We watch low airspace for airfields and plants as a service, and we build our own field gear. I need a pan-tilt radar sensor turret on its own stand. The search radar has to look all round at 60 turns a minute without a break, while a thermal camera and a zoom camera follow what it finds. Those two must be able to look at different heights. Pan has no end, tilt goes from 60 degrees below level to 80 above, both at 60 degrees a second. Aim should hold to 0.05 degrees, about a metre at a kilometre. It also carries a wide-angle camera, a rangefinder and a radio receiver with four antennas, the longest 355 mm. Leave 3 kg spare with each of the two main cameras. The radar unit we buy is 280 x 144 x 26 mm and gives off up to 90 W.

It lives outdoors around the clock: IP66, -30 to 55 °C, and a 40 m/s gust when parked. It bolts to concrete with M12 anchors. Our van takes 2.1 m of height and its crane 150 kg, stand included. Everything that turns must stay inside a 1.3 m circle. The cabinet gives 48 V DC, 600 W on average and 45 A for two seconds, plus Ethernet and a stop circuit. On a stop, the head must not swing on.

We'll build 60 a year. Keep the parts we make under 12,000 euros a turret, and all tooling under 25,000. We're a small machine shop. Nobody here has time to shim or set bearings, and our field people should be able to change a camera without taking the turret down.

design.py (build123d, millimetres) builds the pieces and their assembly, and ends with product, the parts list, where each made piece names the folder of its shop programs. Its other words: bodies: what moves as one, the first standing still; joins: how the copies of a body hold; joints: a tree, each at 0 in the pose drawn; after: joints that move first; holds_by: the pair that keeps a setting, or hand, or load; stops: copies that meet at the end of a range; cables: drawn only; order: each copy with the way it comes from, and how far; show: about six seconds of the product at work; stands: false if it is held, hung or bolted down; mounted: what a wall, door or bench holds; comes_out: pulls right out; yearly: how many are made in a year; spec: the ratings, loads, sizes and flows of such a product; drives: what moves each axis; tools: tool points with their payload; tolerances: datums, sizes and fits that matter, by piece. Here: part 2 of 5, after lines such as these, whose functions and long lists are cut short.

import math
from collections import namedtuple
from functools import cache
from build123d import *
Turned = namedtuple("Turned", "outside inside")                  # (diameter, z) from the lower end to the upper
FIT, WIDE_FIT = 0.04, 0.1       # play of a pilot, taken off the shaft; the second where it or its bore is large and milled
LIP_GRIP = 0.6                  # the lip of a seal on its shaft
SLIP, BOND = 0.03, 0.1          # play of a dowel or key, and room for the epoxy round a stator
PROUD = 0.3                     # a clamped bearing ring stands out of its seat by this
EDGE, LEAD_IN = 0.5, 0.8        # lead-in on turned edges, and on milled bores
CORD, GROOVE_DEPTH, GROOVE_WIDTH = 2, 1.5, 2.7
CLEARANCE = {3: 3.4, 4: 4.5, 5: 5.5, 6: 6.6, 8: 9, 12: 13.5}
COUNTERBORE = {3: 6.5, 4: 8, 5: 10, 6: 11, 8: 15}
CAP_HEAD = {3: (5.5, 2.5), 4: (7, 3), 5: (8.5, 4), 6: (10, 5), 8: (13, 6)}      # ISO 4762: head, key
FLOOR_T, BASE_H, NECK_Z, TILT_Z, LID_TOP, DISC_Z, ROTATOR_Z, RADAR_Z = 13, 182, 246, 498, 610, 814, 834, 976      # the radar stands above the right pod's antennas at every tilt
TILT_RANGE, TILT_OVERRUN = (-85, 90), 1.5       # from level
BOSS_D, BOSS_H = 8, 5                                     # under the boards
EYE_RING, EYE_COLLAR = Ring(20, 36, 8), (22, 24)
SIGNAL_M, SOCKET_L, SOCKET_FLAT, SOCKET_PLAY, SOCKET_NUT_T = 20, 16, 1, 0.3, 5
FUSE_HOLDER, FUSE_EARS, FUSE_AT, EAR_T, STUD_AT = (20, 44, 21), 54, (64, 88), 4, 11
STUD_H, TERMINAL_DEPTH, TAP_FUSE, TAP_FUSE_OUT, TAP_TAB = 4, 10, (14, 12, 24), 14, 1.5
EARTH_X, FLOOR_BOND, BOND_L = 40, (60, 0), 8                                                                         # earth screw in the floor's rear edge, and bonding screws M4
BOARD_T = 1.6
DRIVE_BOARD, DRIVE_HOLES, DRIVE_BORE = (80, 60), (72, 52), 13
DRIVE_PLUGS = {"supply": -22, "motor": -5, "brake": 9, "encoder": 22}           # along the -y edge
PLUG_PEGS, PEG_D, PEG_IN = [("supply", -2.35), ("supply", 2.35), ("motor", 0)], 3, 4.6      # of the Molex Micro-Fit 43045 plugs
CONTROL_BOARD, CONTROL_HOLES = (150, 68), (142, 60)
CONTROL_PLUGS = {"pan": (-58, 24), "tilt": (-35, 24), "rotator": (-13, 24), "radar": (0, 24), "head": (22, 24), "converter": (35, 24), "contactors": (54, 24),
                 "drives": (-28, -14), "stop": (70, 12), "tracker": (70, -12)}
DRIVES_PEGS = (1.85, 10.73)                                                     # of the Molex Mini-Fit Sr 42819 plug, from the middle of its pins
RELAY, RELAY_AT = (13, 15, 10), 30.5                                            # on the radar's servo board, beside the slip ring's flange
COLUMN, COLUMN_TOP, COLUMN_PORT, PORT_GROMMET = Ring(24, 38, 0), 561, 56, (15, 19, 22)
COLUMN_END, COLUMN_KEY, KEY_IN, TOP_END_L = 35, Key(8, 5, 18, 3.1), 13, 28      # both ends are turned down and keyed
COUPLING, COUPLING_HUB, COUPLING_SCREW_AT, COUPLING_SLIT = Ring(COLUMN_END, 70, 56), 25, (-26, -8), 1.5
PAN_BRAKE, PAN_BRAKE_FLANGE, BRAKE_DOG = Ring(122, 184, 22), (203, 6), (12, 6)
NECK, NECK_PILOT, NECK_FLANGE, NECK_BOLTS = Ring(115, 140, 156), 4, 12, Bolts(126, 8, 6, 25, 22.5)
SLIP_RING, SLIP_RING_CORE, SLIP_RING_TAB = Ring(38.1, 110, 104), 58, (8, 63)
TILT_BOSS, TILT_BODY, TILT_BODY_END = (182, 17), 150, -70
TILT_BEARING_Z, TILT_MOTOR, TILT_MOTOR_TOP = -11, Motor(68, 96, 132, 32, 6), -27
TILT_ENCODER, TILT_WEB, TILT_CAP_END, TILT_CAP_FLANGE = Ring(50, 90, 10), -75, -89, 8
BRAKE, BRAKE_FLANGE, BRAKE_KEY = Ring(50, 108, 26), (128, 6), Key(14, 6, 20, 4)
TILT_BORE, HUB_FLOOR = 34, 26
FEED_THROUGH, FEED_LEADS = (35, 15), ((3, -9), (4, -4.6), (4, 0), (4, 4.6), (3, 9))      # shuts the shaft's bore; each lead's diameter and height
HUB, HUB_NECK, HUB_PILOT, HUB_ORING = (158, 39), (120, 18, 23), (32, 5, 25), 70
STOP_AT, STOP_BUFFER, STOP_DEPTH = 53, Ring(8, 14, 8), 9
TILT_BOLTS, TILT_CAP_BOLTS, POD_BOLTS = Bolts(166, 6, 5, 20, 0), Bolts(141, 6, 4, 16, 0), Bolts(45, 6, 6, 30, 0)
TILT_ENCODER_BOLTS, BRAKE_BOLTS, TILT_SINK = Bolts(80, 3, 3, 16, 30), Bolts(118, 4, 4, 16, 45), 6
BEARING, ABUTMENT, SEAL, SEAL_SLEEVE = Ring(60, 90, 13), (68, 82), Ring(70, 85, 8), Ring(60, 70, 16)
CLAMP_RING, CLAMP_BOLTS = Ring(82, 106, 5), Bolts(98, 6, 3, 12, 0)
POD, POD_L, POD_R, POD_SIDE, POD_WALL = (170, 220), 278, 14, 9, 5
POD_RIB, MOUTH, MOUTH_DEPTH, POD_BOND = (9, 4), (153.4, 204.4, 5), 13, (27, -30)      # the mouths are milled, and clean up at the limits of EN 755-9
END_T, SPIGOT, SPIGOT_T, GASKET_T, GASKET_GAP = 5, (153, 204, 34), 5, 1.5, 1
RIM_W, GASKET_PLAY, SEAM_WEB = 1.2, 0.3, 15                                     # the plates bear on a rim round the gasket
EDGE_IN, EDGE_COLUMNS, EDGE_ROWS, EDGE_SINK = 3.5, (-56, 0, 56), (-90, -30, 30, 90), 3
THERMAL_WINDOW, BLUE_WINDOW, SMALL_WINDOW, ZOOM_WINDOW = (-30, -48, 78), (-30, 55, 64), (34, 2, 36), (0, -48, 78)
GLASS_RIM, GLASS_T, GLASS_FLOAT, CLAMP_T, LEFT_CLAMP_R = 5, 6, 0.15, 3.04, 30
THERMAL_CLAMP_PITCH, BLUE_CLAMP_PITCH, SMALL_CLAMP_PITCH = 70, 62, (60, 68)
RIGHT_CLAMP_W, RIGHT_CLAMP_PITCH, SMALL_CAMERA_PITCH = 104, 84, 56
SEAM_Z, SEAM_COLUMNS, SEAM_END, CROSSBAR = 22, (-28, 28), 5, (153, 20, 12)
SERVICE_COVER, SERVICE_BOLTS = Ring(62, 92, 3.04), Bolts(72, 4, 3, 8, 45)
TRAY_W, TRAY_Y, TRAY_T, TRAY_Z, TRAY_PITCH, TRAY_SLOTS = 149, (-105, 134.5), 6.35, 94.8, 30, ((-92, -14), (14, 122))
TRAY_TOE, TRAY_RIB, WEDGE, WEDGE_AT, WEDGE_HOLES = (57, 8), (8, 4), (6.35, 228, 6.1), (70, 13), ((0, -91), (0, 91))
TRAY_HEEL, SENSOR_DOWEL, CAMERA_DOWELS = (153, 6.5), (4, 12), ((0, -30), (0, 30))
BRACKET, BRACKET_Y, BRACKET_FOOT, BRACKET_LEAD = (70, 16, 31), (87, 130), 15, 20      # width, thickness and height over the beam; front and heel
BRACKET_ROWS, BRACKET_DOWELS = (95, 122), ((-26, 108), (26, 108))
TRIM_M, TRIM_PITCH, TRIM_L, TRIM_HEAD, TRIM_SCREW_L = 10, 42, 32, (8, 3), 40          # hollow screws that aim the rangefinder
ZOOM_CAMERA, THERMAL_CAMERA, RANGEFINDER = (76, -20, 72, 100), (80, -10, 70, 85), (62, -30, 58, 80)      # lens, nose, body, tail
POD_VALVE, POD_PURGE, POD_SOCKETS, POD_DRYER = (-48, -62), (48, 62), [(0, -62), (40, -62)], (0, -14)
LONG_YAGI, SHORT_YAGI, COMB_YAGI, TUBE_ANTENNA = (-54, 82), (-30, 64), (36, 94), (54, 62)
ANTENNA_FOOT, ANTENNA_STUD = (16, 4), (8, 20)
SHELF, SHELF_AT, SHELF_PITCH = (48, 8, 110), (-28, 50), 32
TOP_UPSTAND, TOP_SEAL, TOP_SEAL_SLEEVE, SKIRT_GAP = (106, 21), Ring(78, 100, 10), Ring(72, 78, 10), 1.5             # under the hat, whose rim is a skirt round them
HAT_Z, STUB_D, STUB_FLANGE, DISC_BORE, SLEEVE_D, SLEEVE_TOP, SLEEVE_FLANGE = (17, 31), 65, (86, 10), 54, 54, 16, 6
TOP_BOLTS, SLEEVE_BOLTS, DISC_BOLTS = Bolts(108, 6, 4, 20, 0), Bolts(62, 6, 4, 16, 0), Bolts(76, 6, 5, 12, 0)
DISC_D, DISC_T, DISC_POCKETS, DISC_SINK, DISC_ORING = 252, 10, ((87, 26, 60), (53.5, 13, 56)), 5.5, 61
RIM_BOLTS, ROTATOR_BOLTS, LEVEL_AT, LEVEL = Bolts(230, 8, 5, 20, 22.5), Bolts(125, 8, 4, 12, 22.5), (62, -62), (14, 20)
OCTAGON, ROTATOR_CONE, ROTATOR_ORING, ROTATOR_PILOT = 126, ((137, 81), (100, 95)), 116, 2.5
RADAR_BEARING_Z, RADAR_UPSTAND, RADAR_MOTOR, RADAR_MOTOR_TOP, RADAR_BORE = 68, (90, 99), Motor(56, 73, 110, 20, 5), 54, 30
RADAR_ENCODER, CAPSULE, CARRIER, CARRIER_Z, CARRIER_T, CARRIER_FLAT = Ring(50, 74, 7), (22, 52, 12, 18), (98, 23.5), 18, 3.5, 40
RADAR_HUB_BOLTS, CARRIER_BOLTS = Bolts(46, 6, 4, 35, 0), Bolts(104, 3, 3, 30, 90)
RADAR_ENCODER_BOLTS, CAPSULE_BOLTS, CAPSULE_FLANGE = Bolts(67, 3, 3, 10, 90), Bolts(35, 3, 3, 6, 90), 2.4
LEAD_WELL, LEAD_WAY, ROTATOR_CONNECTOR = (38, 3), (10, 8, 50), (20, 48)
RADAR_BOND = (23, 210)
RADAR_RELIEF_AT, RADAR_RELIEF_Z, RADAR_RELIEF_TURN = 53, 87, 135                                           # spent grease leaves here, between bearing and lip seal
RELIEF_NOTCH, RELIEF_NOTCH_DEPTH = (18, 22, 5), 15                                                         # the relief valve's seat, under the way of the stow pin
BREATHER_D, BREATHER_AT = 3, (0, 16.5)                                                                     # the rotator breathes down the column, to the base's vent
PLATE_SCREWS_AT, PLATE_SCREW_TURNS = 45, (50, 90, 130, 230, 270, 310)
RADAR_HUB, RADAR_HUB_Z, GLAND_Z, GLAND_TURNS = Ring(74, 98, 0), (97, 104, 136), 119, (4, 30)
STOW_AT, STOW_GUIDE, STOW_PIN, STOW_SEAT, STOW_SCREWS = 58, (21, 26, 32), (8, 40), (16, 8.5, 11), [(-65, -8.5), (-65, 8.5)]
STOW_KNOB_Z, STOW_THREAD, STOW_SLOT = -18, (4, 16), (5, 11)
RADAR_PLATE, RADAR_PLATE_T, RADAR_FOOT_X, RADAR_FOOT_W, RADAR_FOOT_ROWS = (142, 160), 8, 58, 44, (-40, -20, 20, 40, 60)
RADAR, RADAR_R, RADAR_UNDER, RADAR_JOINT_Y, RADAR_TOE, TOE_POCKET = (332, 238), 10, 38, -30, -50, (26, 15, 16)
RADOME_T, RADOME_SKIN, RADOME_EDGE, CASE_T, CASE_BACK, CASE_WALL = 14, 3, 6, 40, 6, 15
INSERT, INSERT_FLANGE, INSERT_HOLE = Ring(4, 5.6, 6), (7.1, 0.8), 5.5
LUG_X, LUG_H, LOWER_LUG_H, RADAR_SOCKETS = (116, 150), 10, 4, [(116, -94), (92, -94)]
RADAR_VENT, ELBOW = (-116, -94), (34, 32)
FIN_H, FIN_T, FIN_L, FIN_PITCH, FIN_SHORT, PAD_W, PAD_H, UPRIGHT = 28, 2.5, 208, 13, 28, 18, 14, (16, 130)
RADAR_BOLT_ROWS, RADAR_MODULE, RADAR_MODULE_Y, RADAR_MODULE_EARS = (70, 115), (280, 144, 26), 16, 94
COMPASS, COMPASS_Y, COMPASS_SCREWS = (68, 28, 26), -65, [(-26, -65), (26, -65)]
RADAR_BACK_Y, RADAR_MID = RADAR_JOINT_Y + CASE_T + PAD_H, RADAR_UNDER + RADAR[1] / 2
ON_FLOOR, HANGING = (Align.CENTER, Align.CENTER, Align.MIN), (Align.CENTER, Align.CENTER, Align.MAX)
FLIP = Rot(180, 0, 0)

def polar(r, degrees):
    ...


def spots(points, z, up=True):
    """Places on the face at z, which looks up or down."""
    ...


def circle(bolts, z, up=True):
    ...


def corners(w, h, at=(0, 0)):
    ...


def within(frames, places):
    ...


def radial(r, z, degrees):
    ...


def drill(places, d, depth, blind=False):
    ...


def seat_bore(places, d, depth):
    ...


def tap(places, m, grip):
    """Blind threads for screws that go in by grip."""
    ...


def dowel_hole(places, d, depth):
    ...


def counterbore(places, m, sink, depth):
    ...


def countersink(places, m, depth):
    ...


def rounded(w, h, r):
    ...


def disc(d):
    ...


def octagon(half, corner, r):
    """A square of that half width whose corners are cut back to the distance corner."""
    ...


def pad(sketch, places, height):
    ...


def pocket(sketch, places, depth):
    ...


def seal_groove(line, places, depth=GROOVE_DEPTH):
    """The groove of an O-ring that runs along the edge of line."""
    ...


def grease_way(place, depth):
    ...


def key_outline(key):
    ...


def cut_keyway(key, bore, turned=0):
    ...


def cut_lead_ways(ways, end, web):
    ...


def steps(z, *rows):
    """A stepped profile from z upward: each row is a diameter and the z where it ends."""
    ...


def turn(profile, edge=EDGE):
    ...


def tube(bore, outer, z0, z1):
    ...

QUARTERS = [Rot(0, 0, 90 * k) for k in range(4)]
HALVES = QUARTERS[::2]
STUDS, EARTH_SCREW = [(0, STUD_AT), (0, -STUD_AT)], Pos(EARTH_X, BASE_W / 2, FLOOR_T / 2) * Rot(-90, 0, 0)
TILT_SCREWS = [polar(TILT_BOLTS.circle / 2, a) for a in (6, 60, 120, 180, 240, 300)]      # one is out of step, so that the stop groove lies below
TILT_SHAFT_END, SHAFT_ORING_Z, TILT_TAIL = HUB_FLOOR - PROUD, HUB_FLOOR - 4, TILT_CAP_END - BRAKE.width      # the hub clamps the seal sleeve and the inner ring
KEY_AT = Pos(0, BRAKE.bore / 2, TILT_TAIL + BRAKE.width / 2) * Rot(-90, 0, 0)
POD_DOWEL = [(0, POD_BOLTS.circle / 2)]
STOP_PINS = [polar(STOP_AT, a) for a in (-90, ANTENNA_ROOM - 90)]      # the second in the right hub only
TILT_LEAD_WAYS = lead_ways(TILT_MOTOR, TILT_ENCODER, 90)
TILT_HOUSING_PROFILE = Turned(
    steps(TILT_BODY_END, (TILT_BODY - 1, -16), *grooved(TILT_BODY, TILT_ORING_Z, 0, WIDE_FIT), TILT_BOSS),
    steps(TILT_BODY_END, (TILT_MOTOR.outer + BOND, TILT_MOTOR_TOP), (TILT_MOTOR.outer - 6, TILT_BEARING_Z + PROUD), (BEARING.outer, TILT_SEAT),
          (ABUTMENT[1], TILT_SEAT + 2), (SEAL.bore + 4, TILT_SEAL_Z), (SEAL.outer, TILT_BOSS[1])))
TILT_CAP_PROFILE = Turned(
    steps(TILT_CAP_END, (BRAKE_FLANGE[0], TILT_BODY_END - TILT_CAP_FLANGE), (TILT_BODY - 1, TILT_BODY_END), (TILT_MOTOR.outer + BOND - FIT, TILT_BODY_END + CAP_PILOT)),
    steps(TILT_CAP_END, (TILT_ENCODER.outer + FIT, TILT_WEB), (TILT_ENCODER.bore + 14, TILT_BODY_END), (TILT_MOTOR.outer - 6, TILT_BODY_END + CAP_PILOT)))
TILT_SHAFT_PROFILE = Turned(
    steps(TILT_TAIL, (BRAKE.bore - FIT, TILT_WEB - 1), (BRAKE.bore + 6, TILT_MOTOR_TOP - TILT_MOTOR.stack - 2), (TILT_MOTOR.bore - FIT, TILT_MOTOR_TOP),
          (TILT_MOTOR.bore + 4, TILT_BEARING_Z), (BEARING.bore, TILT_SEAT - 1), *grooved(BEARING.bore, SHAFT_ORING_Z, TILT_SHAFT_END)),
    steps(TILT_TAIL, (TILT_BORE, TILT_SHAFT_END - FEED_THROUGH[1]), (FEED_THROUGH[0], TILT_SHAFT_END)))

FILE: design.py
HUB_PROFILE = Turned(steps(HUB_NECK[1], (HUB_NECK[0], HUB_NECK[2]), HUB, (HUB_PILOT[0] - FIT, HUB[1] + HUB_PILOT[1])),
                     steps(HUB_NECK[1], (BEARING.bore, HUB_FLOOR), (HUB_PILOT[2], HUB[1] + HUB_PILOT[1])))


def arc_slot(r, width, middle, sweep):
    with BuildSketch(mode=Mode.PRIVATE) as shape:
        SlotArc(Edge.make_circle(r, start_angle=middle - sweep / 2, end_angle=middle + sweep / 2), width)
    return shape.sketch


@cache
def make_seal_sleeve():
    # The track of a lip seal: hardened to 52 HRC, and plunge ground
    with BuildPart() as part:
        turn(tube(*SEAL_SLEEVE[:2], 0, SEAL_SLEEVE.width))
    return part.part


@cache
def make_top_seal_sleeve():
    with BuildPart() as part:
        turn(tube(*TOP_SEAL_SLEEVE[:2], 0, TOP_SEAL_SLEEVE.width))
    return part.part


@cache
def make_tilt_housing():
    with BuildPart() as part:
        turn(TILT_HOUSING_PROFILE)
        counterbore(spots(TILT_SCREWS, TILT_BOSS[1]), TILT_BOLTS.m, TILT_SINK, TILT_BOSS[1])
        pocket(arc_slot(STOP_AT, STOP_BUFFER.outer + 1, -90, TILT_RANGE[1] - TILT_RANGE[0] + 2 * TILT_OVERRUN), [Pos(0, 0, TILT_BOSS[1])], STOP_DEPTH)
        tap(circle(TILT_CAP_BOLTS, TILT_BODY_END, False), TILT_CAP_BOLTS.m, TILT_CAP_BOLTS.length - TILT_CAP_FLANGE)
        tap(circle(CLAMP_BOLTS, TILT_BEARING_Z + PROUD, False), CLAMP_BOLTS.m, CLAMP_BOLTS.length - CLAMP_RING.width)
    return part.part


@cache
def make_tilt_cap():
    with BuildPart() as part:
        turn(TILT_CAP_PROFILE)
        drill(circle(TILT_CAP_BOLTS, TILT_BODY_END), CLEARANCE[TILT_CAP_BOLTS.m], TILT_CAP_FLANGE)
        drill(circle(TILT_ENCODER_BOLTS, TILT_WEB, False), TILT_ENCODER_BOLTS.m, TILT_BODY_END - TILT_WEB)
        tap(circle(BRAKE_BOLTS, TILT_CAP_END, False), BRAKE_BOLTS.m, BRAKE_BOLTS.length - BRAKE_FLANGE[1])
        cut_lead_ways(TILT_LEAD_WAYS, TILT_CAP_END, TILT_WEB)
    return part.part


@cache
def make_tilt_shaft():
    with BuildPart() as part:
        turn(TILT_SHAFT_PROFILE)
        tap(circle(POD_BOLTS, TILT_SHAFT_END), POD_BOLTS.m, POD_BOLTS.length - POD_SIDE - HUB[1] + HUB_FLOOR)
        dowel_hole(spots(POD_DOWEL, TILT_SHAFT_END), 4 + SLIP, 4.5)
        pocket(key_outline(BRAKE_KEY), [KEY_AT], BRAKE_KEY.depth)
    return part.part


@cache
def make_pod_hub():
    with BuildPart() as part:
        turn(HUB_PROFILE)
        drill(circle(POD_BOLTS, HUB[1]), CLEARANCE[POD_BOLTS.m], HUB[1] - HUB_FLOOR)
        drill(spots(POD_DOWEL, HUB[1]), 4, HUB[1] - HUB_FLOOR)
        seal_groove(disc(HUB_ORING), [Pos(0, 0, HUB[1])])
        dowel_hole(spots(STOP_PINS, HUB_NECK[1], False), STOP_BUFFER.bore + SLIP, 12)
    return part.part


# ================================================================ Pods
EDGE_X, EDGE_Z = POD[0] / 2 - EDGE_IN, POD[1] / 2 - EDGE_IN
EDGE_SCREWS = [(x, j * EDGE_Z) for x in EDGE_COLUMNS for j in (-1, 1)] + [(i * EDGE_X, z) for z in EDGE_ROWS for i in (-1, 1)]
SEAM_SCREWS = [(x, SEAM_Z + j * EDGE_IN) for x in SEAM_COLUMNS for j in (-1, 1)]
SEAM_END_SCREWS = [(i * EDGE_X, SEAM_Z - SEAM_END) for i in (-1, 1)]            # hold the upper corners of the right pod's window plate
POD_ENDS = within(HALVES, [Pos(0, -POD_L / 2, 0) * Rot(90, 0, 0)])              # front, rear
HUB_WALL, SERVICE_WALL = (Plane((i * POD[0] / 2, 0, 0), x_dir=(0, i, 0), z_dir=(i, 0, 0)).location for i in (-1, 1))
SERVICE_SEAT = SERVICE_WALL * Pos(0, 0, -SERVICE_COVER.width)
SERVICE_ORING = SERVICE_COVER.outer - 8
POD_ROOM = (POD[0] - 2 * POD_SIDE, POD[1] - 2 * POD_WALL)
SPIGOT_Y, TRAY_FACE = POD_L / 2 + GASKET_GAP - SPIGOT_T, TRAY_Z - TRAY_T / 2      # inner faces of the end plates and of the trays
LEFT_WINDOWS = (THERMAL_WINDOW, BLUE_WINDOW, SMALL_WINDOW)
LEFT_CLAMP_SCREWS = [*corners(THERMAL_CLAMP_PITCH, THERMAL_CLAMP_PITCH, THERMAL_WINDOW), *corners(BLUE_CLAMP_PITCH, BLUE_CLAMP_PITCH, BLUE_WINDOW),
                     *corners(*SMALL_CLAMP_PITCH, SMALL_WINDOW)[2:]]
RIGHT_CLAMP_SCREWS = corners(RIGHT_CLAMP_PITCH, RIGHT_CLAMP_PITCH, ZOOM_WINDOW)
SMALL_CAMERA_SCREWS = [(SMALL_WINDOW[0], SMALL_WINDOW[1] + j * SMALL_CAMERA_PITCH / 2) for j in (-1, 1)]
SHELF_SCREWS = [(SHELF_AT[0] + i * SHELF_PITCH / 2, SHELF_AT[1]) for i in (-1, 1)]
WEDGE_SCREWS = [(i * WEDGE_AT[0], WEDGE_AT[1] + y) for i in (-1, 1) for _, y in WEDGE_HOLES]
ANTENNAS = (LONG_YAGI, SHORT_YAGI, COMB_YAGI, TUBE_ANTENNA)
GLASS_SEAT = GLASS_T + GLASS_FLOAT - SPIGOT_T
POD_BOND_AT = HUB_WALL * Pos(*polar(*POD_BOND), -POD_SIDE) * FLIP
BRACKET_SCREWS = [(i * TRAY_PITCH / 2, y) for i in (-1, 1) for y in BRACKET_ROWS]
TRAY_DOWELS = [(window[0] + x, y) for window, dowels in ((ZOOM_WINDOW, CAMERA_DOWELS), (THERMAL_WINDOW, CAMERA_DOWELS), (BLUE_WINDOW, BRACKET_DOWELS)) for x, y in dowels]
TO_REAR, BEAM_H = Rot(-90, 0, 0), TRAY_FACE + BLUE_WINDOW[1]                    # the rangefinder's axis over the lower tray
TRIM_POINTS = [Pos(x, RANGEFINDER[3], z) * TO_REAR for x, z in corners(TRIM_PITCH, TRIM_PITCH, (0, BEAM_H)) if x < 0 or z > BEAM_H]      # for yaw and pitch about the third
BRACKET_BACK = BRACKET_Y[0] + BRACKET[1]
TRIM_SEATS = within(TRIM_POINTS, [Pos(0, 0, BRACKET_BACK - RANGEFINDER[3])])


def pod_section():
    """The extruded section: screw ribs above and below, and at each corner a ledge that a tray is wedged against."""
    with BuildSketch(mode=Mode.PRIVATE) as shape:
        RectangleRounded(*POD, POD_R)
        RectangleRounded(*POD_ROOM, 1.5, mode=Mode.SUBTRACT)
        with Locations(*corners(POD_ROOM[0], 2 * TRAY_FACE - TRAY_RIB[1])):
            RectangleRounded(2 * TRAY_RIB[0], TRAY_RIB[1], 1)
        with Locations(*[(x, j * POD_ROOM[1] / 2) for x in EDGE_COLUMNS for j in (-1, 1)]):
            RectangleRounded(POD_RIB[0], 2 * POD_RIB[1], 2)
    return shape.sketch


@cache
def make_pod_shell():
    with BuildPart() as part:
        pad(pod_section(), [POD_ENDS[1] * FLIP], POD_L)
        pocket(rounded(*MOUTH), POD_ENDS, MOUTH_DEPTH)
        tap(within(POD_ENDS, spots(EDGE_SCREWS, 0)) + within(POD_ENDS[:1], spots(SEAM_END_SCREWS, 0)), 3, 10 - END_T + EDGE_SINK - GASKET_GAP)
        seat_bore([HUB_WALL], HUB_PILOT[0], POD_SIDE)
        drill(within([HUB_WALL], circle(POD_BOLTS, 0)), CLEARANCE[POD_BOLTS.m], POD_SIDE)
        dowel_hole(within([HUB_WALL], spots(POD_DOWEL, 0)), 4 + SLIP, 3.5)
        drill([POD_BOND_AT], 4, POD_SIDE)
        drill([SERVICE_WALL], SERVICE_COVER.outer + 0.6, SERVICE_COVER.width)
        drill([SERVICE_WALL], SERVICE_COVER.bore, POD_SIDE)
        seal_groove(disc(SERVICE_ORING), [SERVICE_SEAT])
        drill(within([SERVICE_SEAT], circle(SERVICE_BOLTS, 0)), SERVICE_BOLTS.m, POD_SIDE - SERVICE_COVER.width)
    return part.part


@cache
def make_service_cover():
    with BuildPart() as part:
        extrude(disc(SERVICE_COVER.outer), SERVICE_COVER.width)
        countersink(circle(SERVICE_BOLTS, SERVICE_COVER.width), SERVICE_BOLTS.m, SERVICE_COVER.width)
    return part.part


def band(sketch, low, high):
    """What lies of a sketch between two heights."""
    with BuildSketch(mode=Mode.PRIVATE) as shape:
        add(sketch)
        with Locations((0, (low + high) / 2)):
            Rectangle(2 * POD[0], high - low, mode=Mode.INTERSECT)
    return shape.sketch


def pod_outline(inset):
    return rounded(POD[0] - 2 * inset, POD[1] - 2 * inset, POD_R - inset)


def open_seats(screws, width):
    """Slots from edge screws to the nearest edge."""
    outward = [0 if x == EDGE_X else 180 if x == -EDGE_X else 90 if z in (EDGE_Z, SEAM_Z - EDGE_IN) else -90 for x, z in screws]
    with BuildSketch(mode=Mode.PRIVATE) as seats:
        with Locations(*[Location(screw, angle) for screw, angle in zip(screws, outward)]):
            SlotCenterPoint((EDGE_IN / 2, 0), (0, 0), width)
    return seats.sketch


def end_plate(low=-POD[1], high=POD[1]):
    """An end plate, or its part between two heights, with its rim, its spigot and the open seats of its edge screws."""
    pad(band(pod_outline(0), low + 0.1, high - 0.1), [Pos(0, 0, -GASKET_GAP)], END_T + GASKET_GAP)
    pocket(pod_outline(RIM_W), [Pos()], GASKET_GAP)
    extrude(band(rounded(*SPIGOT), low + SEAM_WEB / 2 + GASKET_PLAY, high - SEAM_WEB / 2 - GASKET_PLAY), -GASKET_GAP)
    extrude(band(rounded(*SPIGOT), low + CROSSBAR[1] / 2 + 0.5, high - CROSSBAR[1] / 2 - 0.5), -SPIGOT_T)
    screws = [(x, z) for x, z in EDGE_SCREWS + (SEAM_SCREWS + SEAM_END_SCREWS) * (SEAM_Z in (low, high)) if low < z < high]
    pocket(open_seats(screws, COUNTERBORE[3]), [Pos(0, 0, END_T)], EDGE_SINK)
    drill(spots(screws, END_T), CLEARANCE[3], END_T)


def window_seat(x, z, d):
    drill([Pos(x, z, END_T)], d, END_T + SPIGOT_T)
    drill(spots([(x, z)], -SPIGOT_T, False), d + 2 * GLASS_RIM + 0.4, SPIGOT_T + GLASS_SEAT)
    seal_groove(disc(d + GLASS_RIM), spots([(x, z)], GLASS_SEAT, False), GROOVE_DEPTH - GLASS_FLOAT)


@cache
def make_left_front_plate():
    with BuildPart() as part:
        end_plate()
        for window in LEFT_WINDOWS:
            window_seat(*window)
        tap(spots(LEFT_CLAMP_SCREWS, -SPIGOT_T, False), 3, 8 - CLAMP_T)
        drill(spots(SMALL_CAMERA_SCREWS, -SPIGOT_T, False), CLEARANCE[3], 3, blind=True)      # room for the screws' tips
    return part.part


@cache
def make_right_front_plate():
    with BuildPart() as part:
        end_plate(high=SEAM_Z)
        window_seat(*ZOOM_WINDOW)
        tap(spots(RIGHT_CLAMP_SCREWS, -SPIGOT_T, False), 3, 8 - CLAMP_T)
    return part.part


@cache
def make_antenna_plate():
    with BuildPart() as part:
        end_plate(low=SEAM_Z)
        drill(spots(ANTENNAS, END_T), CLEARANCE[ANTENNA_STUD[0]], END_T + SPIGOT_T)
        drill(spots(SHELF_SCREWS, END_T), CLEARANCE[4], END_T + SPIGOT_T)
    return part.part


@cache
def make_pod_rear_plate():
    with BuildPart() as part:
        end_plate()
        for points, m in (([POD_PURGE], 5), ([POD_VALVE], 12), (POD_SOCKETS, 16), ([POD_DRYER], 20)):
            drill(spots(points, END_T), m, END_T + SPIGOT_T)
    return part.part


@cache
def make_pod_crossbar():
    with BuildPart() as part:
        with Locations((0, SEAM_Z)):
            Box(*CROSSBAR, align=HANGING)
        tap(spots(SEAM_SCREWS, 0), 3, 10 - END_T + EDGE_SINK - GASKET_GAP)
    return part.part


def gasket_blank(*openings):
    extrude(pod_outline(RIM_W + GASKET_PLAY), GASKET_T)
    for low, high in openings:
        pocket(band(rounded(*[size + 2 * GASKET_PLAY for size in SPIGOT[:2]], SPIGOT[2]), low, high), [Pos(0, 0, GASKET_T)], GASKET_T)
    pocket(open_seats(EDGE_SCREWS, CLEARANCE[3]), [Pos(0, 0, GASKET_T)], GASKET_T)


@cache
def make_pod_gasket():
    with BuildPart() as part:
        gasket_blank((-POD[1], POD[1]))
    return part.part


@cache
def make_split_gasket():
    with BuildPart() as part:
        gasket_blank((-POD[1], SEAM_Z - SEAM_WEB / 2), (SEAM_Z + SEAM_WEB / 2, POD[1]))
        drill(spots(SEAM_SCREWS, GASKET_T), CLEARANCE[3], GASKET_T)
        pocket(open_seats(SEAM_END_SCREWS, CLEARANCE[3]), [Pos(0, 0, GASKET_T)], GASKET_T)
    return part.part


@cache
def make_left_window_clamp():
    with BuildPart() as part:
        extrude(rounded(SPIGOT[0] - 2, SPIGOT[1] - 6, LEFT_CLAMP_R), CLAMP_T)
        pocket(rounded(TRAY_TOE[1] + 3, 20, 1), spots([(i * TRAY_TOE[0], -TRAY_FACE - 8.5) for i in (-1, 1)], CLAMP_T), CLAMP_T)      # for the toes of the tray
        for x, z, d in LEFT_WINDOWS:
            drill([Pos(x, z, CLAMP_T)], d + 2, CLAMP_T)
        drill(spots(LEFT_CLAMP_SCREWS, CLAMP_T), CLEARANCE[3], CLAMP_T)
        drill(spots(SMALL_CAMERA_SCREWS, CLAMP_T), 3, CLAMP_T)
    return part.part


@cache
def make_right_window_clamp():
    with BuildPart() as part:
        extrude(rounded(RIGHT_CLAMP_W, RIGHT_CLAMP_W, 12), CLAMP_T)
        drill([Pos(0, 0, CLAMP_T)], ZOOM_WINDOW[2] + 2, CLAMP_T)
        drill(spots(corners(RIGHT_CLAMP_PITCH, RIGHT_CLAMP_PITCH), CLAMP_T), CLEARANCE[3], CLAMP_T)
    return part.part


@cache
def make_payload_tray():
    # Its two toes butt on the front plate and square it to the tilt axis, and its heel centres it in the shell's milled mouth; the rest clears the extrusion.
    # A wedge lock under each edge clamps it to the shell's ledge over its whole length. Cameras and bracket stand on dowels
    front, rear = TRAY_Y
    with BuildPart() as part:
        with BuildSketch(Plane.XY.offset(-TRAY_T / 2)):
            with Locations((0, (front + rear) / 2)):
                RectangleRounded(TRAY_W, rear - front, 3)
            with Locations((0, rear - TRAY_HEEL[1] / 2)):
                RectangleRounded(*TRAY_HEEL, 1.5)
            with Locations((-TRAY_TOE[0], front), (TRAY_TOE[0], front)):
                RectangleRounded(TRAY_TOE[1], 2 * (SPIGOT_Y + front), 1)
            for start, end in TRAY_SLOTS:
                with Locations((0, (start + end) / 2)), GridLocations(TRAY_PITCH, 0, 4, 1):
                    SlotCenterToCenter(end - start, CLEARANCE[5], rotation=90, mode=Mode.SUBTRACT)
        extrude(amount=TRAY_T)
        countersink(spots(WEDGE_SCREWS, TRAY_T / 2), 3, TRAY_T)
        drill(spots(TRAY_DOWELS, TRAY_T / 2), SENSOR_DOWEL[0], TRAY_T)
    return part.part


@cache
def make_rangefinder_bracket():
    # It holds the rangefinder over the thermal camera, on the same tray, so that the two keep their aim when the tray is drawn.
    # The beam is set from behind, with the tray wedged in: a twelfth of a turn of a hollow screw is 1.5 mrad
    (width, thickness, over), (front, heel) = BRACKET, BRACKET_Y
    with BuildPart() as part:
        with BuildSketch(Plane.YZ):
            Polygon((front, 0), (heel, 0), (heel, BRACKET_FOOT), (BRACKET_BACK, BRACKET_FOOT), (BRACKET_BACK, BEAM_H + over), (front, BEAM_H + over), align=None)
        extrude(amount=width / 2, both=True)
        drill([Pos(0, BRACKET_BACK, TRAY_FACE + window[1]) * TO_REAR for window in (THERMAL_WINDOW, BLUE_WINDOW)], BRACKET_LEAD, thickness)
        drill(TRIM_SEATS, TRIM_M, thickness)
        tap(spots(BRACKET_SCREWS, 0, False), 5, 16 - TRAY_T)
        dowel_hole(spots(BRACKET_DOWELS, 0, False), SENSOR_DOWEL[0] + SLIP, 7)
    return part.part


@cache
def make_antenna_shelf():
    with BuildPart() as part:
        Box(*SHELF, align=ON_FLOOR)
        fillet(part.edges().filter_by(Axis.Y).group_by(Axis.Z)[-1], 4)
        tap(spots([(i * SHELF_PITCH / 2, 0) for i in (-1, 1)], 0, False), 4, 20 - END_T - SPIGOT_T)
    return part.part


# ================================================================ Disc and rotator
RADAR_SEAT, RADAR_SEAL_Z, ROTATOR_TOP = RADAR_BEARING_Z + BEARING.width, RADAR_UPSTAND[1] - SEAL.width, ROTATOR_CONE[1][1]
RADAR_WEB, HUB_RECESS = CARRIER_Z + CARRIER_T, RADAR_HUB_Z[2] + RADAR_PLATE_T - (RADAR_Z - ROTATOR_Z)
RADAR_TAIL, RADAR_HUB_ORING, ROTATOR_SINK = RADAR_WEB + 1, RADAR_HUB.bore + 6, 4.5
RADAR_NIPPLE, RADAR_GREASE_WALL = radial(OCTAGON / 2, RADAR_BEARING_Z + BEARING.width / 2, 90), (OCTAGON - BEARING.outer) / 2
RADAR_RELIEF, RADAR_RELIEF_WALL = radial(RADAR_RELIEF_AT, RADAR_RELIEF_Z, RADAR_RELIEF_TURN), RADAR_RELIEF_AT - SEAL.bore / 2
LABYRINTH_Z = RADAR_UPSTAND[1] + 1.5      # the hub's rim reaches down round the upstand, and keeps jets and grit off the seal
ROTATOR_PROFILE = Turned(
    steps(0, ROTATOR_CONE[0]) + [ROTATOR_CONE[1]] + steps(ROTATOR_TOP, RADAR_UPSTAND),
    steps(0, (RADAR_MOTOR.outer + BOND, RADAR_MOTOR_TOP), (CLAMP_RING.outer + 1, RADAR_BEARING_Z + PROUD), (BEARING.outer, RADAR_SEAT),
          (ABUTMENT[1], RADAR_SEAT + 2), (SEAL.bore + 4, RADAR_SEAL_Z), (SEAL.outer, RADAR_UPSTAND[1])))
CLAMP_RING_PROFILE = tube(*CLAMP_RING[:2], 0, CLAMP_RING.width)
ROTATOR_SHAFT_PROFILE = Turned(
    steps(RADAR_TAIL, (RADAR_ENCODER.bore - FIT, RADAR_WEB + RADAR_ENCODER.width), (RADAR_MOTOR.bore - FIT, RADAR_MOTOR_TOP), (ABUTMENT[0], RADAR_BEARING_Z),
          (BEARING.bore, RADAR_SEAT - PROUD)), steps(RADAR_TAIL, (RADAR_BORE, RADAR_SEAT - PROUD)))
ROTATOR_HUB_PROFILE = Turned(steps(RADAR_SEAT - 4, (RADAR_BORE - FIT, RADAR_SEAT), (SEAL_SLEEVE.bore - FIT, RADAR_HUB_Z[0]), (RADAR_HUB.outer - FIT, RADAR_HUB_Z[2])),
                             steps(RADAR_SEAT - 4, (CAPSULE[0], RADAR_HUB_Z[1]), (RADAR_HUB.bore, RADAR_HUB_Z[2])))
CARRIER_PROFILE = Turned(steps(0, (RADAR_MOTOR.outer + BOND - FIT, CARRIER[1])), steps(0, (CARRIER[0], CARRIER_Z), (CAPSULE[0] + 0.4, RADAR_WEB), (RADAR_ENCODER.outer + FIT, CARRIER[1])))
PLATE_SCREWS = [polar(PLATE_SCREWS_AT, a) for a in PLATE_SCREW_TURNS]
GLAND_FLAT = RADAR_HUB.outer / 2 - 1
HUB_GLANDS = [radial(GLAND_FLAT, GLAND_Z, a) for a in GLAND_TURNS]


@cache
def make_disc():
    with BuildPart() as part:
        extrude(disc(DISC_D), DISC_T)
        seat_bore([Pos(0, 0, DISC_T), FLIP], DISC_BORE, DISC_T)
        for r, width, sweep in DISC_POCKETS:
            pocket(arc_slot(r, width, 0, sweep), within(QUARTERS, [FLIP]), DISC_SINK)
        seal_groove(disc(DISC_ORING), [FLIP, Pos(0, 0, DISC_T)])      # inside all screw holes
        counterbore(circle(DISC_BOLTS, DISC_T), DISC_BOLTS.m, DISC_SINK, DISC_T)
        drill(circle(RIM_BOLTS, DISC_T), RIM_BOLTS.m, DISC_T)
    return part.part


@cache
def make_rotator_base():
    with BuildPart() as part:
        extrude(disc(DISC_D), -DISC_T)
        extrude(disc(DISC_BORE - WIDE_FIT), -DISC_T - 3)
        extrude(disc(CARRIER[0] - WIDE_FIT), ROTATOR_PILOT)
        pad(disc(BOSS_D), spots(corners(*DRIVE_HOLES), 0), BOSS_H)
        drill([Pos(0, 0, BOSS_H)], LEAD_WELL[0], BOSS_H + LEAD_WELL[1])
        drill([Pos()], ROTATOR_CONNECTOR[0], DISC_T + 3)
        drill(spots([BREATHER_AT], 0), BREATHER_D, DISC_T + 3)
        tap(circle(CARRIER_BOLTS, 0), CARRIER_BOLTS.m, CARRIER_BOLTS.length - CARRIER[1])
        tap(spots(corners(*DRIVE_HOLES), BOSS_H), 3, 4.4)
        countersink(circle(RIM_BOLTS, 0), RIM_BOLTS.m, DISC_T)
        pocket(rounded(*LEAD_WAY[1:], 3.5), [Pos(LEAD_WAY[0], -LEAD_WAY[2] / 2, BOSS_H)], BOSS_H + LEAD_WELL[1])
        counterbore(circle(ROTATOR_BOLTS, -DISC_T, False), ROTATOR_BOLTS.m, ROTATOR_SINK, DISC_T)
        drill(spots([LEVEL_AT], 0), LEVEL[0] + 0.2, 2)
    return part.part

def relief_notch():
    return Rot(0, 0, RADAR_RELIEF_TURN) * Pos(RADAR_RELIEF_AT + RELIEF_NOTCH[0] / 2, 0) * rounded(*RELIEF_NOTCH)


@cache
def make_rotator_housing():
    with BuildPart() as part:
        turn(ROTATOR_PROFILE)
        extrude(octagon(OCTAGON / 2, OCTAGON / 2, 0), RADAR_UPSTAND[1], mode=Mode.INTERSECT)
        seal_groove(disc(ROTATOR_ORING), [FLIP])
        tap(circle(ROTATOR_BOLTS, 0, False), ROTATOR_BOLTS.m, ROTATOR_BOLTS.length - DISC_T + ROTATOR_SINK)
        tap(circle(CLAMP_BOLTS, RADAR_BEARING_Z + PROUD, False), CLAMP_BOLTS.m, CLAMP_BOLTS.length - CLAMP_RING.width)
        grease_way(RADAR_NIPPLE, RADAR_GREASE_WALL + 1)
        pocket(relief_notch(), [Pos(0, 0, ROTATOR_TOP)], RELIEF_NOTCH_DEPTH)
        grease_way(RADAR_RELIEF, RADAR_RELIEF_WALL)
        pocket(rounded(*STOW_SEAT[:2], 3), [Pos(5 - STOW_AT - STOW_SEAT[0] / 2, 0, ROTATOR_TOP)], STOW_SEAT[2])      # open outward, so that it drains
    return part.part


@cache
def make_rotator_clamp_ring():
    with BuildPart() as part:
        turn(CLAMP_RING_PROFILE)
        drill(circle(CLAMP_BOLTS, CLAMP_RING.width), CLEARANCE[CLAMP_BOLTS.m], CLAMP_RING.width)
    return part.part


@cache
def make_rotator_shaft():
    with BuildPart() as part:
        turn(ROTATOR_SHAFT_PROFILE)
        tap(circle(RADAR_HUB_BOLTS, RADAR_SEAT - PROUD), RADAR_HUB_BOLTS.m, RADAR_HUB_BOLTS.length - RADAR_HUB_Z[1] + RADAR_SEAT)
    return part.part


@cache
def make_rotator_hub():
    with BuildPart() as part:
        turn(ROTATOR_HUB_PROFILE)
        pocket(disc(RADAR_UPSTAND[0] + 2) - disc(SEAL.bore), [Pos(0, 0, LABYRINTH_Z)], LABYRINTH_Z - RADAR_HUB_Z[0])
        drill(circle(RADAR_HUB_BOLTS, RADAR_HUB_Z[1]), CLEARANCE[RADAR_HUB_BOLTS.m], RADAR_HUB_Z[1] - RADAR_SEAT)
        tap(spots([polar(*RADAR_BOND)], RADAR_HUB_Z[1]), 4, BOND_L)
        seal_groove(disc(RADAR_HUB_ORING), [Pos(0, 0, RADAR_HUB_Z[2])])
        tap(spots(PLATE_SCREWS, RADAR_HUB_Z[2]), 4, 16 - RADAR_PLATE_T + HUB_RECESS)
        with Locations(*HUB_GLANDS):      # flats for the glands' seals
            Box(RADAR_HUB.outer, 22, 2, align=ON_FLOOR, mode=Mode.SUBTRACT)
        drill(HUB_GLANDS, 12, (RADAR_HUB.outer - RADAR_HUB.bore) / 2 + 1)
    return part.part


@cache
def make_encoder_carrier():
    # A cup over the servo board, centred in the housing's bore below the stator; its flat leaves room for the plugs
    with BuildPart() as part:
        turn(CARRIER_PROFILE)
        split(bisect_by=Plane((0, -CARRIER_FLAT, 0), z_dir=(0, 1, 0)))
        drill(circle(CARRIER_BOLTS, CARRIER[1]), CLEARANCE[CARRIER_BOLTS.m], CARRIER[1])
        drill(circle(RADAR_ENCODER_BOLTS, RADAR_WEB) + circle(CAPSULE_BOLTS, RADAR_WEB), 3, CARRIER_T)
    return part.part


# ================================================================ Radar
FOOT_SCREWS = [(i * RADAR_FOOT_X, y) for i in (-1, 1) for y in RADAR_FOOT_ROWS]
RADOME_SCREWS = [(x, j * (RADAR[1] / 2 - 6)) for x in (-148, -50, 50, 148) for j in (-1, 1)] + corners(RADAR[0] - 12, 110)
CASE_BOLTS = [(i * RADAR_FOOT_X, z - RADAR_MID) for i in (-1, 1) for z in RADAR_BOLT_ROWS]
MODULE_SCREWS = corners(2 * RADAR_FOOT_X, 2 * RADAR_MODULE_EARS)
CASE_SOCKETS, CASE_VENT = spots(RADAR_SOCKETS, -CASE_T, False), Pos(*RADAR_VENT, -CASE_T) * FLIP      # supply, data
COMPASS_GLAND = Pos(0, -RADAR[1] / 2, -CASE_T / 2) * Rot(90, 0, 0)
STOW_DROP = RADAR_Z - RADAR_PLATE_T - STOW_PIN[1] - (ROTATOR_Z + ROTATOR_TOP - STOW_SEAT[2])
STOW_KNOB_AT = Pos(-RADAR_PLATE[0] / 2, 0, STOW_KNOB_Z) * Rot(0, -90, 0)      # on the guide's outer face
STOW_PIN_PROFILE = tube(0, STOW_PIN[0] - WIDE_FIT, -STOW_PIN[1], 0)
RADOME_GRIP, RADOME_HOLE = 14, 5      # the holes leave the radome room to grow
FINS = [x for k in range(-12, 12) if abs(abs(x := (k + 0.5) * FIN_PITCH) - RADAR_FOOT_X) > RADAR_FOOT_W / 2 + FIN_T]
SHORT_FINS = [x for x in FINS if any(abs(x - port[0]) < 20 for port in (*RADAR_SOCKETS, RADAR_VENT))]


def radar_room():
    return rounded(RADAR[0] - 2 * CASE_WALL, RADAR[1] - 2 * CASE_WALL, 9)


def radome_seal_line():
    return rounded(RADAR[0] - 2 * CASE_WALL + 6, RADAR[1] - 2 * CASE_WALL + 6, 12)


@cache
def make_radar_plate():
    with BuildPart() as part:
        extrude(rounded(*RADAR_PLATE, 5), -RADAR_PLATE_T)
        seat_bore(spots([(0, 0)], -RADAR_PLATE_T, False), RADAR_HUB.outer, HUB_RECESS)
        countersink(spots(PLATE_SCREWS, 0), 4, RADAR_PLATE_T)
        countersink(spots(STOW_SCREWS, 0), 3, RADAR_PLATE_T)
        drill(spots(FOOT_SCREWS, 0), CLEARANCE[5], RADAR_PLATE_T)
        drill(spots(COMPASS_SCREWS, 0), CLEARANCE[4], RADAR_PLATE_T)
    return part.part


def stow_slot():
    """The knob's way in the guide; it is open below, so that it drains."""
    with BuildSketch(mode=Mode.PRIVATE) as shape:
        SlotCenterPoint((-STOW_DROP, 0), (0.5, 0), STOW_SLOT[0])
    return shape.sketch


@cache
def make_stow_guide():
    with BuildPart() as part:
        pad(rounded(*STOW_GUIDE[:2], 2), [Pos((STOW_GUIDE[0] - RADAR_PLATE[0]) / 2, 0, -STOW_GUIDE[2])], STOW_GUIDE[2])
        drill([Pos(-STOW_AT, 0)], STOW_PIN[0], STOW_GUIDE[2])
        tap(spots(STOW_SCREWS, 0), 3, 16 - RADAR_PLATE_T)
        pocket(stow_slot(), [STOW_KNOB_AT], STOW_SLOT[1])
    return part.part


@cache
def make_stow_pin():
    with BuildPart() as part:
        turn(STOW_PIN_PROFILE)
        drill([radial(STOW_PIN[0] / 2, STOW_KNOB_Z, 180)], STOW_THREAD[0], STOW_PIN[0])
    return part.part


@cache
def make_radar_foot():
    toe, heel, back = RADAR_TOE, RADAR_PLATE[1] / 2 - 8, RADAR_BACK_Y + UPRIGHT[0]
    with BuildPart() as part:
        with BuildSketch(Plane.YZ) as side:
            Polygon((toe, 0), (heel, 0), (heel, UPRIGHT[0]), (back, UPRIGHT[0]), (back, UPRIGHT[1]), (RADAR_BACK_Y, UPRIGHT[1]), (RADAR_BACK_Y, RADAR_UNDER), (toe, RADAR_UNDER), align=None)
            fillet([v for v in side.vertices() if (v.X, v.Y) == (back, UPRIGHT[0])], 18)
            fillet([v for v in side.vertices() if (v.X, v.Y) == (RADAR_BACK_Y, RADAR_UNDER)], 9)
        extrude(amount=RADAR_FOOT_W / 2, both=True)
        pocket(rounded(*TOE_POCKET[:2], 3.5), [Pos(0, toe, 22) * Rot(90, 0, 0)], TOE_POCKET[2])
        tap(spots([(0, y) for y in RADAR_FOOT_ROWS], 0, False), 5, 16 - RADAR_PLATE_T)
        drill([Pos(0, back, z) * Rot(-90, 0, 0) for z in RADAR_BOLT_ROWS], CLEARANCE[6], UPRIGHT[0])
    return part.part


@cache
def make_radar_case():
    top = RADAR[1] / 2
    with BuildPart() as part:
        with BuildSketch() as outline:
            RectangleRounded(*RADAR, RADAR_R)
            with Locations(*[(i * sum(LUG_X) / 2, y) for i in (-1, 1) for y in (top, LUG_H - LOWER_LUG_H - top)]):
                RectangleRounded(LUG_X[1] - LUG_X[0], 2 * LUG_H, 6)
            fillet([v for v in outline.vertices() if abs(abs(v.Y) - top) < 0.01 and round(abs(v.X)) in LUG_X], 3.5)
        extrude(amount=-CASE_T)
        pad(rounded(FIN_T, FIN_L, 1), spots([(x, 0) for x in FINS if x not in SHORT_FINS], -CASE_T, False), FIN_H)
        pad(rounded(FIN_T, FIN_L - FIN_SHORT, 1), spots([(x, FIN_SHORT / 2) for x in SHORT_FINS], -CASE_T, False), FIN_H)
        pad(rounded(PAD_W, FIN_L, 4), spots([(-RADAR_FOOT_X, 0), (RADAR_FOOT_X, 0)], -CASE_T, False), PAD_H)
        pocket(radar_room(), [Pos()], CASE_T - CASE_BACK)
        seal_groove(radome_seal_line(), [Pos()])
        drill(spots(RADOME_SCREWS, -CASE_T, False), COUNTERBORE[4], CASE_T - RADOME_GRIP)
        drill(spots(RADOME_SCREWS, 0), RADOME_HOLE, RADOME_GRIP)
        tap(spots(CASE_BOLTS, -CASE_T - PAD_H, False), 6, 25 - UPRIGHT[0])
        tap(spots(MODULE_SCREWS, CASE_BACK - CASE_T), 4, 8)
        drill([*CASE_SOCKETS, CASE_VENT, COMPASS_GLAND], 12, CASE_WALL)
    return part.part


@cache
def make_radome():
    with BuildPart() as part:
        extrude(rounded(*RADAR, RADAR_R), RADOME_T)
        fillet(part.faces().sort_by(Axis.Z)[-1].edges(), RADOME_EDGE)
        pocket(radar_room(), [FLIP], RADOME_T - RADOME_SKIN)
        drill(spots(RADOME_SCREWS, 0, False), INSERT_HOLE, INSERT.width + 1.5, blind=True)      # for heat-set inserts M4, whose flanges lie flush and bear on the case
        drill(spots(RADOME_SCREWS, 0, False), INSERT_FLANGE[0] + 0.1, INSERT_FLANGE[1])
    return part.part


# ================================================================ Circuit boards
def bare_board(size, holes):
    extrude(rounded(*size, 4), BOARD_T)
    drill(spots(corners(*holes), BOARD_T), 3.2, BOARD_T)


@cache
def make_servo_board():
    with BuildPart() as part:
        bare_board(DRIVE_BOARD, DRIVE_HOLES)
        drill([Pos(0, 0, BOARD_T)], DRIVE_BORE, BOARD_T)
        drill(spots([(DRIVE_PLUGS[plug] + dx, PEG_IN - DRIVE_BOARD[1] / 2) for plug, dx in PLUG_PEGS], BOARD_T), PEG_D, BOARD_T)
    return part.part


@cache
def make_control_board():
    with BuildPart() as part:
        bare_board(CONTROL_BOARD, CONTROL_HOLES)
        drill(within([Pos(*CONTROL_PLUGS["drives"])], spots([(DRIVES_PEGS[0], j * DRIVES_PEGS[1]) for j in (-1, 1)], BOARD_T)), PEG_D, BOARD_T)
    return part.part


# ================================================================ Bought parts
@cache
def spun(*profile, edge=0):
    """A round bought part from its (diameter, z) outline, up the outside and down the inside."""
    with BuildPart() as part:
        turn(Turned(list(profile), []), edge)
    return part.part


def sleeve(bore, outer, z0, z1, edge=EDGE):
    return spun((outer, z0), (outer, z1), (bore, z1), (bore, z0), edge=edge)


def hexagon(across):
    with BuildSketch(mode=Mode.PRIVATE) as shape:
        RegularPolygon(across / 2, 6, major_radius=False)
    return shape.sketch


@cache
def cap_screw(m, length):
    head, key = CAP_HEAD[m]
    with BuildPart() as part:
        Cylinder(head / 2, m, align=ON_FLOOR)
        Cylinder(m / 2, length, align=HANGING)
        pocket(hexagon(key), [Pos(0, 0, m)], 0.55 * m)
    return part.part


def screw_of(bolts):
    return cap_screw(bolts.m, bolts.length)


@cache
def flat_screw(m, length):
    with BuildPart() as part:
        Cone(m / 2, 1.12 * m, 0.62 * m, align=HANGING)
        Cylinder(m / 2, length, align=HANGING)
        pocket(hexagon((m + 1) / 2), [Pos()], 0.44 * m)
    return part.part


@cache
def button_screw(m, length):
    head, height = 1.9 * m, 0.55 * m
    with BuildPart() as part:
        Cylinder(head / 2, height / 4, align=ON_FLOOR)
        with Locations((0, 0, height / 4)):
            Cone(head / 2, 0.4 * m, 0.75 * height, align=ON_FLOOR)
        Cylinder(m / 2, length, align=HANGING)
        pocket(hexagon((m + 1) / 2), [Pos(0, 0, height)], 0.6 * height)
    return part.part


@cache
def set_screw(m, length):
    with BuildPart() as part:
        Cylinder(m / 2, length, align=HANGING)
        pocket(hexagon(m / 2), [Pos()], 0.7 * m)
    return part.part


@cache
def hex_bolt(m, length, across, head):
    with BuildPart() as part:
        extrude(hexagon(across), head)
        Cylinder(m / 2, length, align=HANGING)
    return part.part


@cache
def nut(m, across, height):
    with BuildPart() as part:
        extrude(hexagon(across), height)
        Hole(m / 2)
    return part.part


@cache
def mount_nut():
    with BuildPart() as part:
        extrude(hexagon(18), 10.8)
        with Locations((0, 0, 10.8)):
            Cone(8.45, 7.2, 3.6, align=ON_FLOOR)
        Hole(6)
    return part.part


def dowel(d, length):
    return sleeve(0, d, 0, length, 0.4)


@cache
def o_ring(middle):
    with BuildPart() as part:
        Torus(middle / 2, CORD / 2)
    return part.part


def shaft_ring(d):
    return o_ring(d - 2 * GROOVE_DEPTH + CORD)


@cache
def cord_ring(line, *sizes):
    path = line(*sizes).faces()[0].outer_wire()
    with BuildPart() as part:
        with BuildSketch(Plane(path @ 0, z_dir=path % 0)):
            Circle(CORD / 2)
        sweep(path=path)
    return part.part


def inner_ring(size):
    return sleeve(size.bore, (size.bore + size.outer) / 2 - 0.1, 0, size.width)


def outer_ring(size):
    return sleeve((size.bore + size.outer) / 2 + 0.1, size.outer, 0, size.width)


def lip_seal(size):
    """DIN 3760, with its back at z = width and a rubber skin that is larger than its seat."""
    bore, outer, w = size
    return spun((outer + 0.3, 0), (outer + 0.3, w), (bore + 2, w), (bore - LIP_GRIP, w / 3), (bore + 3, w / 6), (bore + 5, w - 2), (outer - 3, w - 2), (outer - 3, 0))


def stator(motor):
    """Hangs from the upper face of its stack."""
    _, gap, outer, stack, winding = motor
    return spun(*steps(-stack - winding, (outer - 8, -stack), (outer, 0), (outer - 8, winding)), *steps(-stack - winding, (gap + 5, -stack), (gap + 1, 0), (gap + 5, winding))[::-1])


def rotor(motor):
    return sleeve(motor.bore, motor.gap - 1, -motor.stack - 1, 0)


@cache
def encoder_head(size, bolts):
    with BuildPart() as part:
        turn(tube(bolts.circle - 9, size.outer, 0, size.width))
        drill(circle(bolts, size.width), 3.2, size.width)
    return part.part


def encoder_scale(size, bolts):
    return sleeve(size.bore, bolts.circle - 10, 0, size.width - 1)


@cache
def slip_ring_body():
    with BuildPart() as part:
        turn(tube(SLIP_RING_CORE + 0.2, SLIP_RING.outer, -SLIP_RING.width, 1))
        pad(rounded(SLIP_RING_TAB[0], 20, 3.5), [Pos(0, SLIP_RING_TAB[1] - 6)], 1)      # the springy tether
        drill([Pos(0, SLIP_RING_TAB[1], 1)], CLEARANCE[3], 1)
    return part.part


SLIP_RING_SCREWS = [radial(COLUMN.outer / 2, 10, a) for a in (-45, -135)]


@cache
def slip_ring_core():
    with BuildPart() as part:
        turn(tube(SLIP_RING.bore, SLIP_RING_CORE, -SLIP_RING.width - 8, 15))
        drill([screw * Pos(0, 0, 10) for screw in SLIP_RING_SCREWS], 4, 11)
    return part.part


@cache
def capsule_body():
    with BuildPart() as part:
        turn(Turned(steps(-CAPSULE_FLANGE, (CAPSULE_BOLTS.circle + 9, 0), CAPSULE[:2]), steps(-CAPSULE_FLANGE, (0, CAPSULE[1] - 20), (CAPSULE[2] + 0.2, CAPSULE[1]))))
        drill(circle(CAPSULE_BOLTS, 0), 3.2, CAPSULE_FLANGE)
    return part.part


@cache
def brake_body(size, flange, bolts):
    with BuildPart() as part:
        turn(Turned(steps(-size.width, (size.outer, -flange[1]), (flange[0], 0)), steps(-size.width, (size.bore + 17, 0))))
        drill(circle(bolts, 0), CLEARANCE[bolts.m], flange[1])
    return part.part


@cache
def tilt_brake_hub():
    with BuildPart() as part:
        turn(tube(BRAKE.bore, BRAKE.bore + 16, -BRAKE.width, -1))
        cut_keyway(BRAKE_KEY, BRAKE.bore, 90)
    return part.part


@cache
def pan_brake_hub():
    with BuildPart() as part:
        turn(tube(PAN_BRAKE.bore, PAN_BRAKE.bore + 16, -PAN_BRAKE.width, -1))
        with Locations(*within(HALVES, [Pos(PAN_BRAKE.bore / 2, 0, -PAN_BRAKE.width)])):
            Box(PAN_BRAKE.bore - NECK.bore, BRAKE_DOG[0] - WIDE_FIT, BRAKE_DOG[1], align=ON_FLOOR)
    return part.part


COUPLING_SCREWS = [Pos(*COUPLING_SCREW_AT, z) * Rot(90, 0, 0) for z in (COUPLING_HUB / 2, COUPLING.width - COUPLING_HUB / 2)]
COUPLING_THREADS = within(COUPLING_SCREWS, [Pos(0, 0, COUPLING_SCREW_AT[1] - COUPLING_SLIT / 2)])


@cache
def disc_coupling():
    """Two slit hubs with keyways, and between them a pack of spring discs."""
    bore, outer, length = COUPLING
    with BuildPart() as part:
        turn(Turned(steps(0, (outer, COUPLING_HUB), (outer - 4, length - COUPLING_HUB), (outer, length)), steps(0, (bore, length))))
        with Locations((-outer / 2, 0, 0), (-outer / 2, 0, length - COUPLING_HUB)):
            Box(outer, COUPLING_SLIT, COUPLING_HUB, align=ON_FLOOR, mode=Mode.SUBTRACT)
        cut_keyway(COLUMN_KEY, bore)
        counterbore(within(COUPLING_SCREWS, [Pos(0, 0, outer / 2)]), 6, outer / 2, outer / 2 - COUPLING_SCREW_AT[1])
        drill(COUPLING_THREADS, 6, outer / 2)
    return part.part


@cache
def parallel_key(key):
    """Lies in a seat whose mouth is at z = 0."""
    with BuildPart() as part:
        pad(key_outline(key), [Pos(0, 0, -key.depth)], key.height)
    return part.part


@cache
def lifting_eye():
    d, h = EYE_COLLAR
    with BuildPart() as part:
        turn(Turned(steps(-15, (8, 0), (d, h - 8)) + [(d - 8, h + 2)], [(0, -15), (0, h + 2)]))
        with Locations(Pos(0, 0, h + EYE_RING.outer / 2) * Rot(90, 0, 0)):
            Torus((EYE_RING.bore + EYE_RING.outer) / 4, EYE_RING.width / 2)
    return part.part


@cache
def fitting(m, inside, across, body, height, bore=0):
    """A gland, vent, socket or cartridge: its thread points to -z, and a hexagon bears on the wall."""
    with BuildPart() as part:
        extrude(hexagon(across), 3.5)
        turn(Turned(steps(-inside, (m, 0), (across - 3, 5.5), (body, height)), steps(-inside, (bore, height))))
    return part.part


@cache
def base_socket(m, across, body, height):
    """Its thread has a flat for a D-shaped hole."""
    with BuildPart() as part:
        add(fitting(m, SOCKET_L, across, body, height))
        with Locations((0, SOCKET_FLAT - m, 0)):
            Box(m, m, SOCKET_L, align=HANGING, mode=Mode.SUBTRACT)
    return part.part


@cache
def feed_through():
    """The pod's leads are potted in it; its rubber skin is larger than its seat."""
    d, length = FEED_THROUGH
    with BuildPart() as part:
        turn(tube(0, d + 0.3, -length, 0))
        for lead_d, z in FEED_LEADS:
            drill([Pos(0, z)], lead_d, length)
    return part.part


def radome_insert():
    return spun(*steps(-INSERT.width, (INSERT.outer, -INSERT_FLANGE[1]), (INSERT_FLANGE[0], 0)), (INSERT.bore, 0), (INSERT.bore, -INSERT.width))


def gland():
    return fitting(12, 8, 15, 16.6, 22, 6.5)


def grommet(bore, hole, rim, wall):
    return spun(*steps(-1.5, (rim, 0), (hole, wall), (hole + 1, wall + 1.5)), (bore, wall + 1.5), (bore, -1.5))


def vent():
    return fitting(12, 8, 17, 15, 8)


@cache
def braking_relay():
    with BuildPart() as part:
        Box(*RELAY, align=ON_FLOOR)
    return part.part


@cache
def module(height):
    """A cased unit on the servo board's hole pattern."""
    with BuildPart() as part:
        extrude(rounded(*DRIVE_BOARD, 4), BOARD_T)
        extrude(rounded(DRIVE_HOLES[0] - 10, DRIVE_BOARD[1] - 4, 2), height)
        with Locations((0, 0, height)), GridLocations(6, 0, 9, 1):
            Box(3, DRIVE_BOARD[1], 3, align=HANGING, mode=Mode.SUBTRACT)
        drill(spots(corners(*DRIVE_HOLES), BOARD_T), 3.2, BOARD_T)
    return part.part


@cache
def switchgear(size, ears, tapped=False):
    """A contactor, fuse holder or arrester, with two ears and two terminals in a row along y."""
    with BuildPart() as part:
        extrude(rounded(12, ears + 10, 4), EAR_T)
        extrude(rounded(*size[:2], 6), size[2])
        pad(disc(8), spots(STUDS, size[2]), STUD_H)
        drill(spots([(0, -ears / 2), (0, ears / 2)], EAR_T), CLEARANCE[4], EAR_T)
        if tapped:
            drill(spots(STUDS, size[2] + STUD_H), 4, TERMINAL_DEPTH)
    return part.part


@cache
def tap_fuse():
    """A blade fuse holder that stands on a terminal by its tab; its cap faces the right cover."""
    with BuildPart() as part:
        pad(rounded(TAP_FUSE_OUT + 5, 10, 4), [Pos((TAP_FUSE_OUT - 5) / 2, 0)], TAP_TAB)
        pad(rounded(*TAP_FUSE[:2], 2), [Pos(TAP_FUSE_OUT, 0)], TAP_FUSE[2])
        drill([Pos(0, 0, TAP_TAB)], CLEARANCE[4], TAP_TAB)
    return part.part


@cache
def wedge_lock():
    """Lies along y on z = 0, as tightened: the screw at its rear end has driven two of its five wedges up against the shell."""
    width, length, height = WEDGE
    lift, fifth = POD_ROOM[1] / 2 - TRAY_FACE - TRAY_T - height, length / 5
    with BuildPart() as part:
        Box(width, length, height, align=ON_FLOOR)
        with GridLocations(0, 2 * fifth, 1, 2):
            Box(width, fifth + height, lift, align=ON_FLOOR, mode=Mode.SUBTRACT)
            with Locations((0, 0, height)):
                Box(width, fifth - height, lift, align=ON_FLOOR)
        head = Pos(0, length / 2, height / 2) * Rot(-90, 0, 0)
        pad(disc(5), [head], 4)
        pocket(hexagon(2.5), [head * Pos(0, 0, 4)], 2)
        drill(spots(WEDGE_HOLES, 0, False), 3, 5)
    return part.part


def optics(axis, lens, nose, body, tail):
    """Looks toward -y, with its axis at that height over the tray."""
    with Locations(Pos(0, nose, axis) * Rot(90, 0, 0)):
        add(spun((0, 0), (lens - 14, 0), (lens - 14, 30), (lens, 45), (lens, nose + 126), (lens - 6, nose + 126), (lens - 8, nose + 120), (0, nose + 124)))
    pad(rounded(body, body, 6), [Pos(0, nose, axis) * TO_REAR], tail - nose)
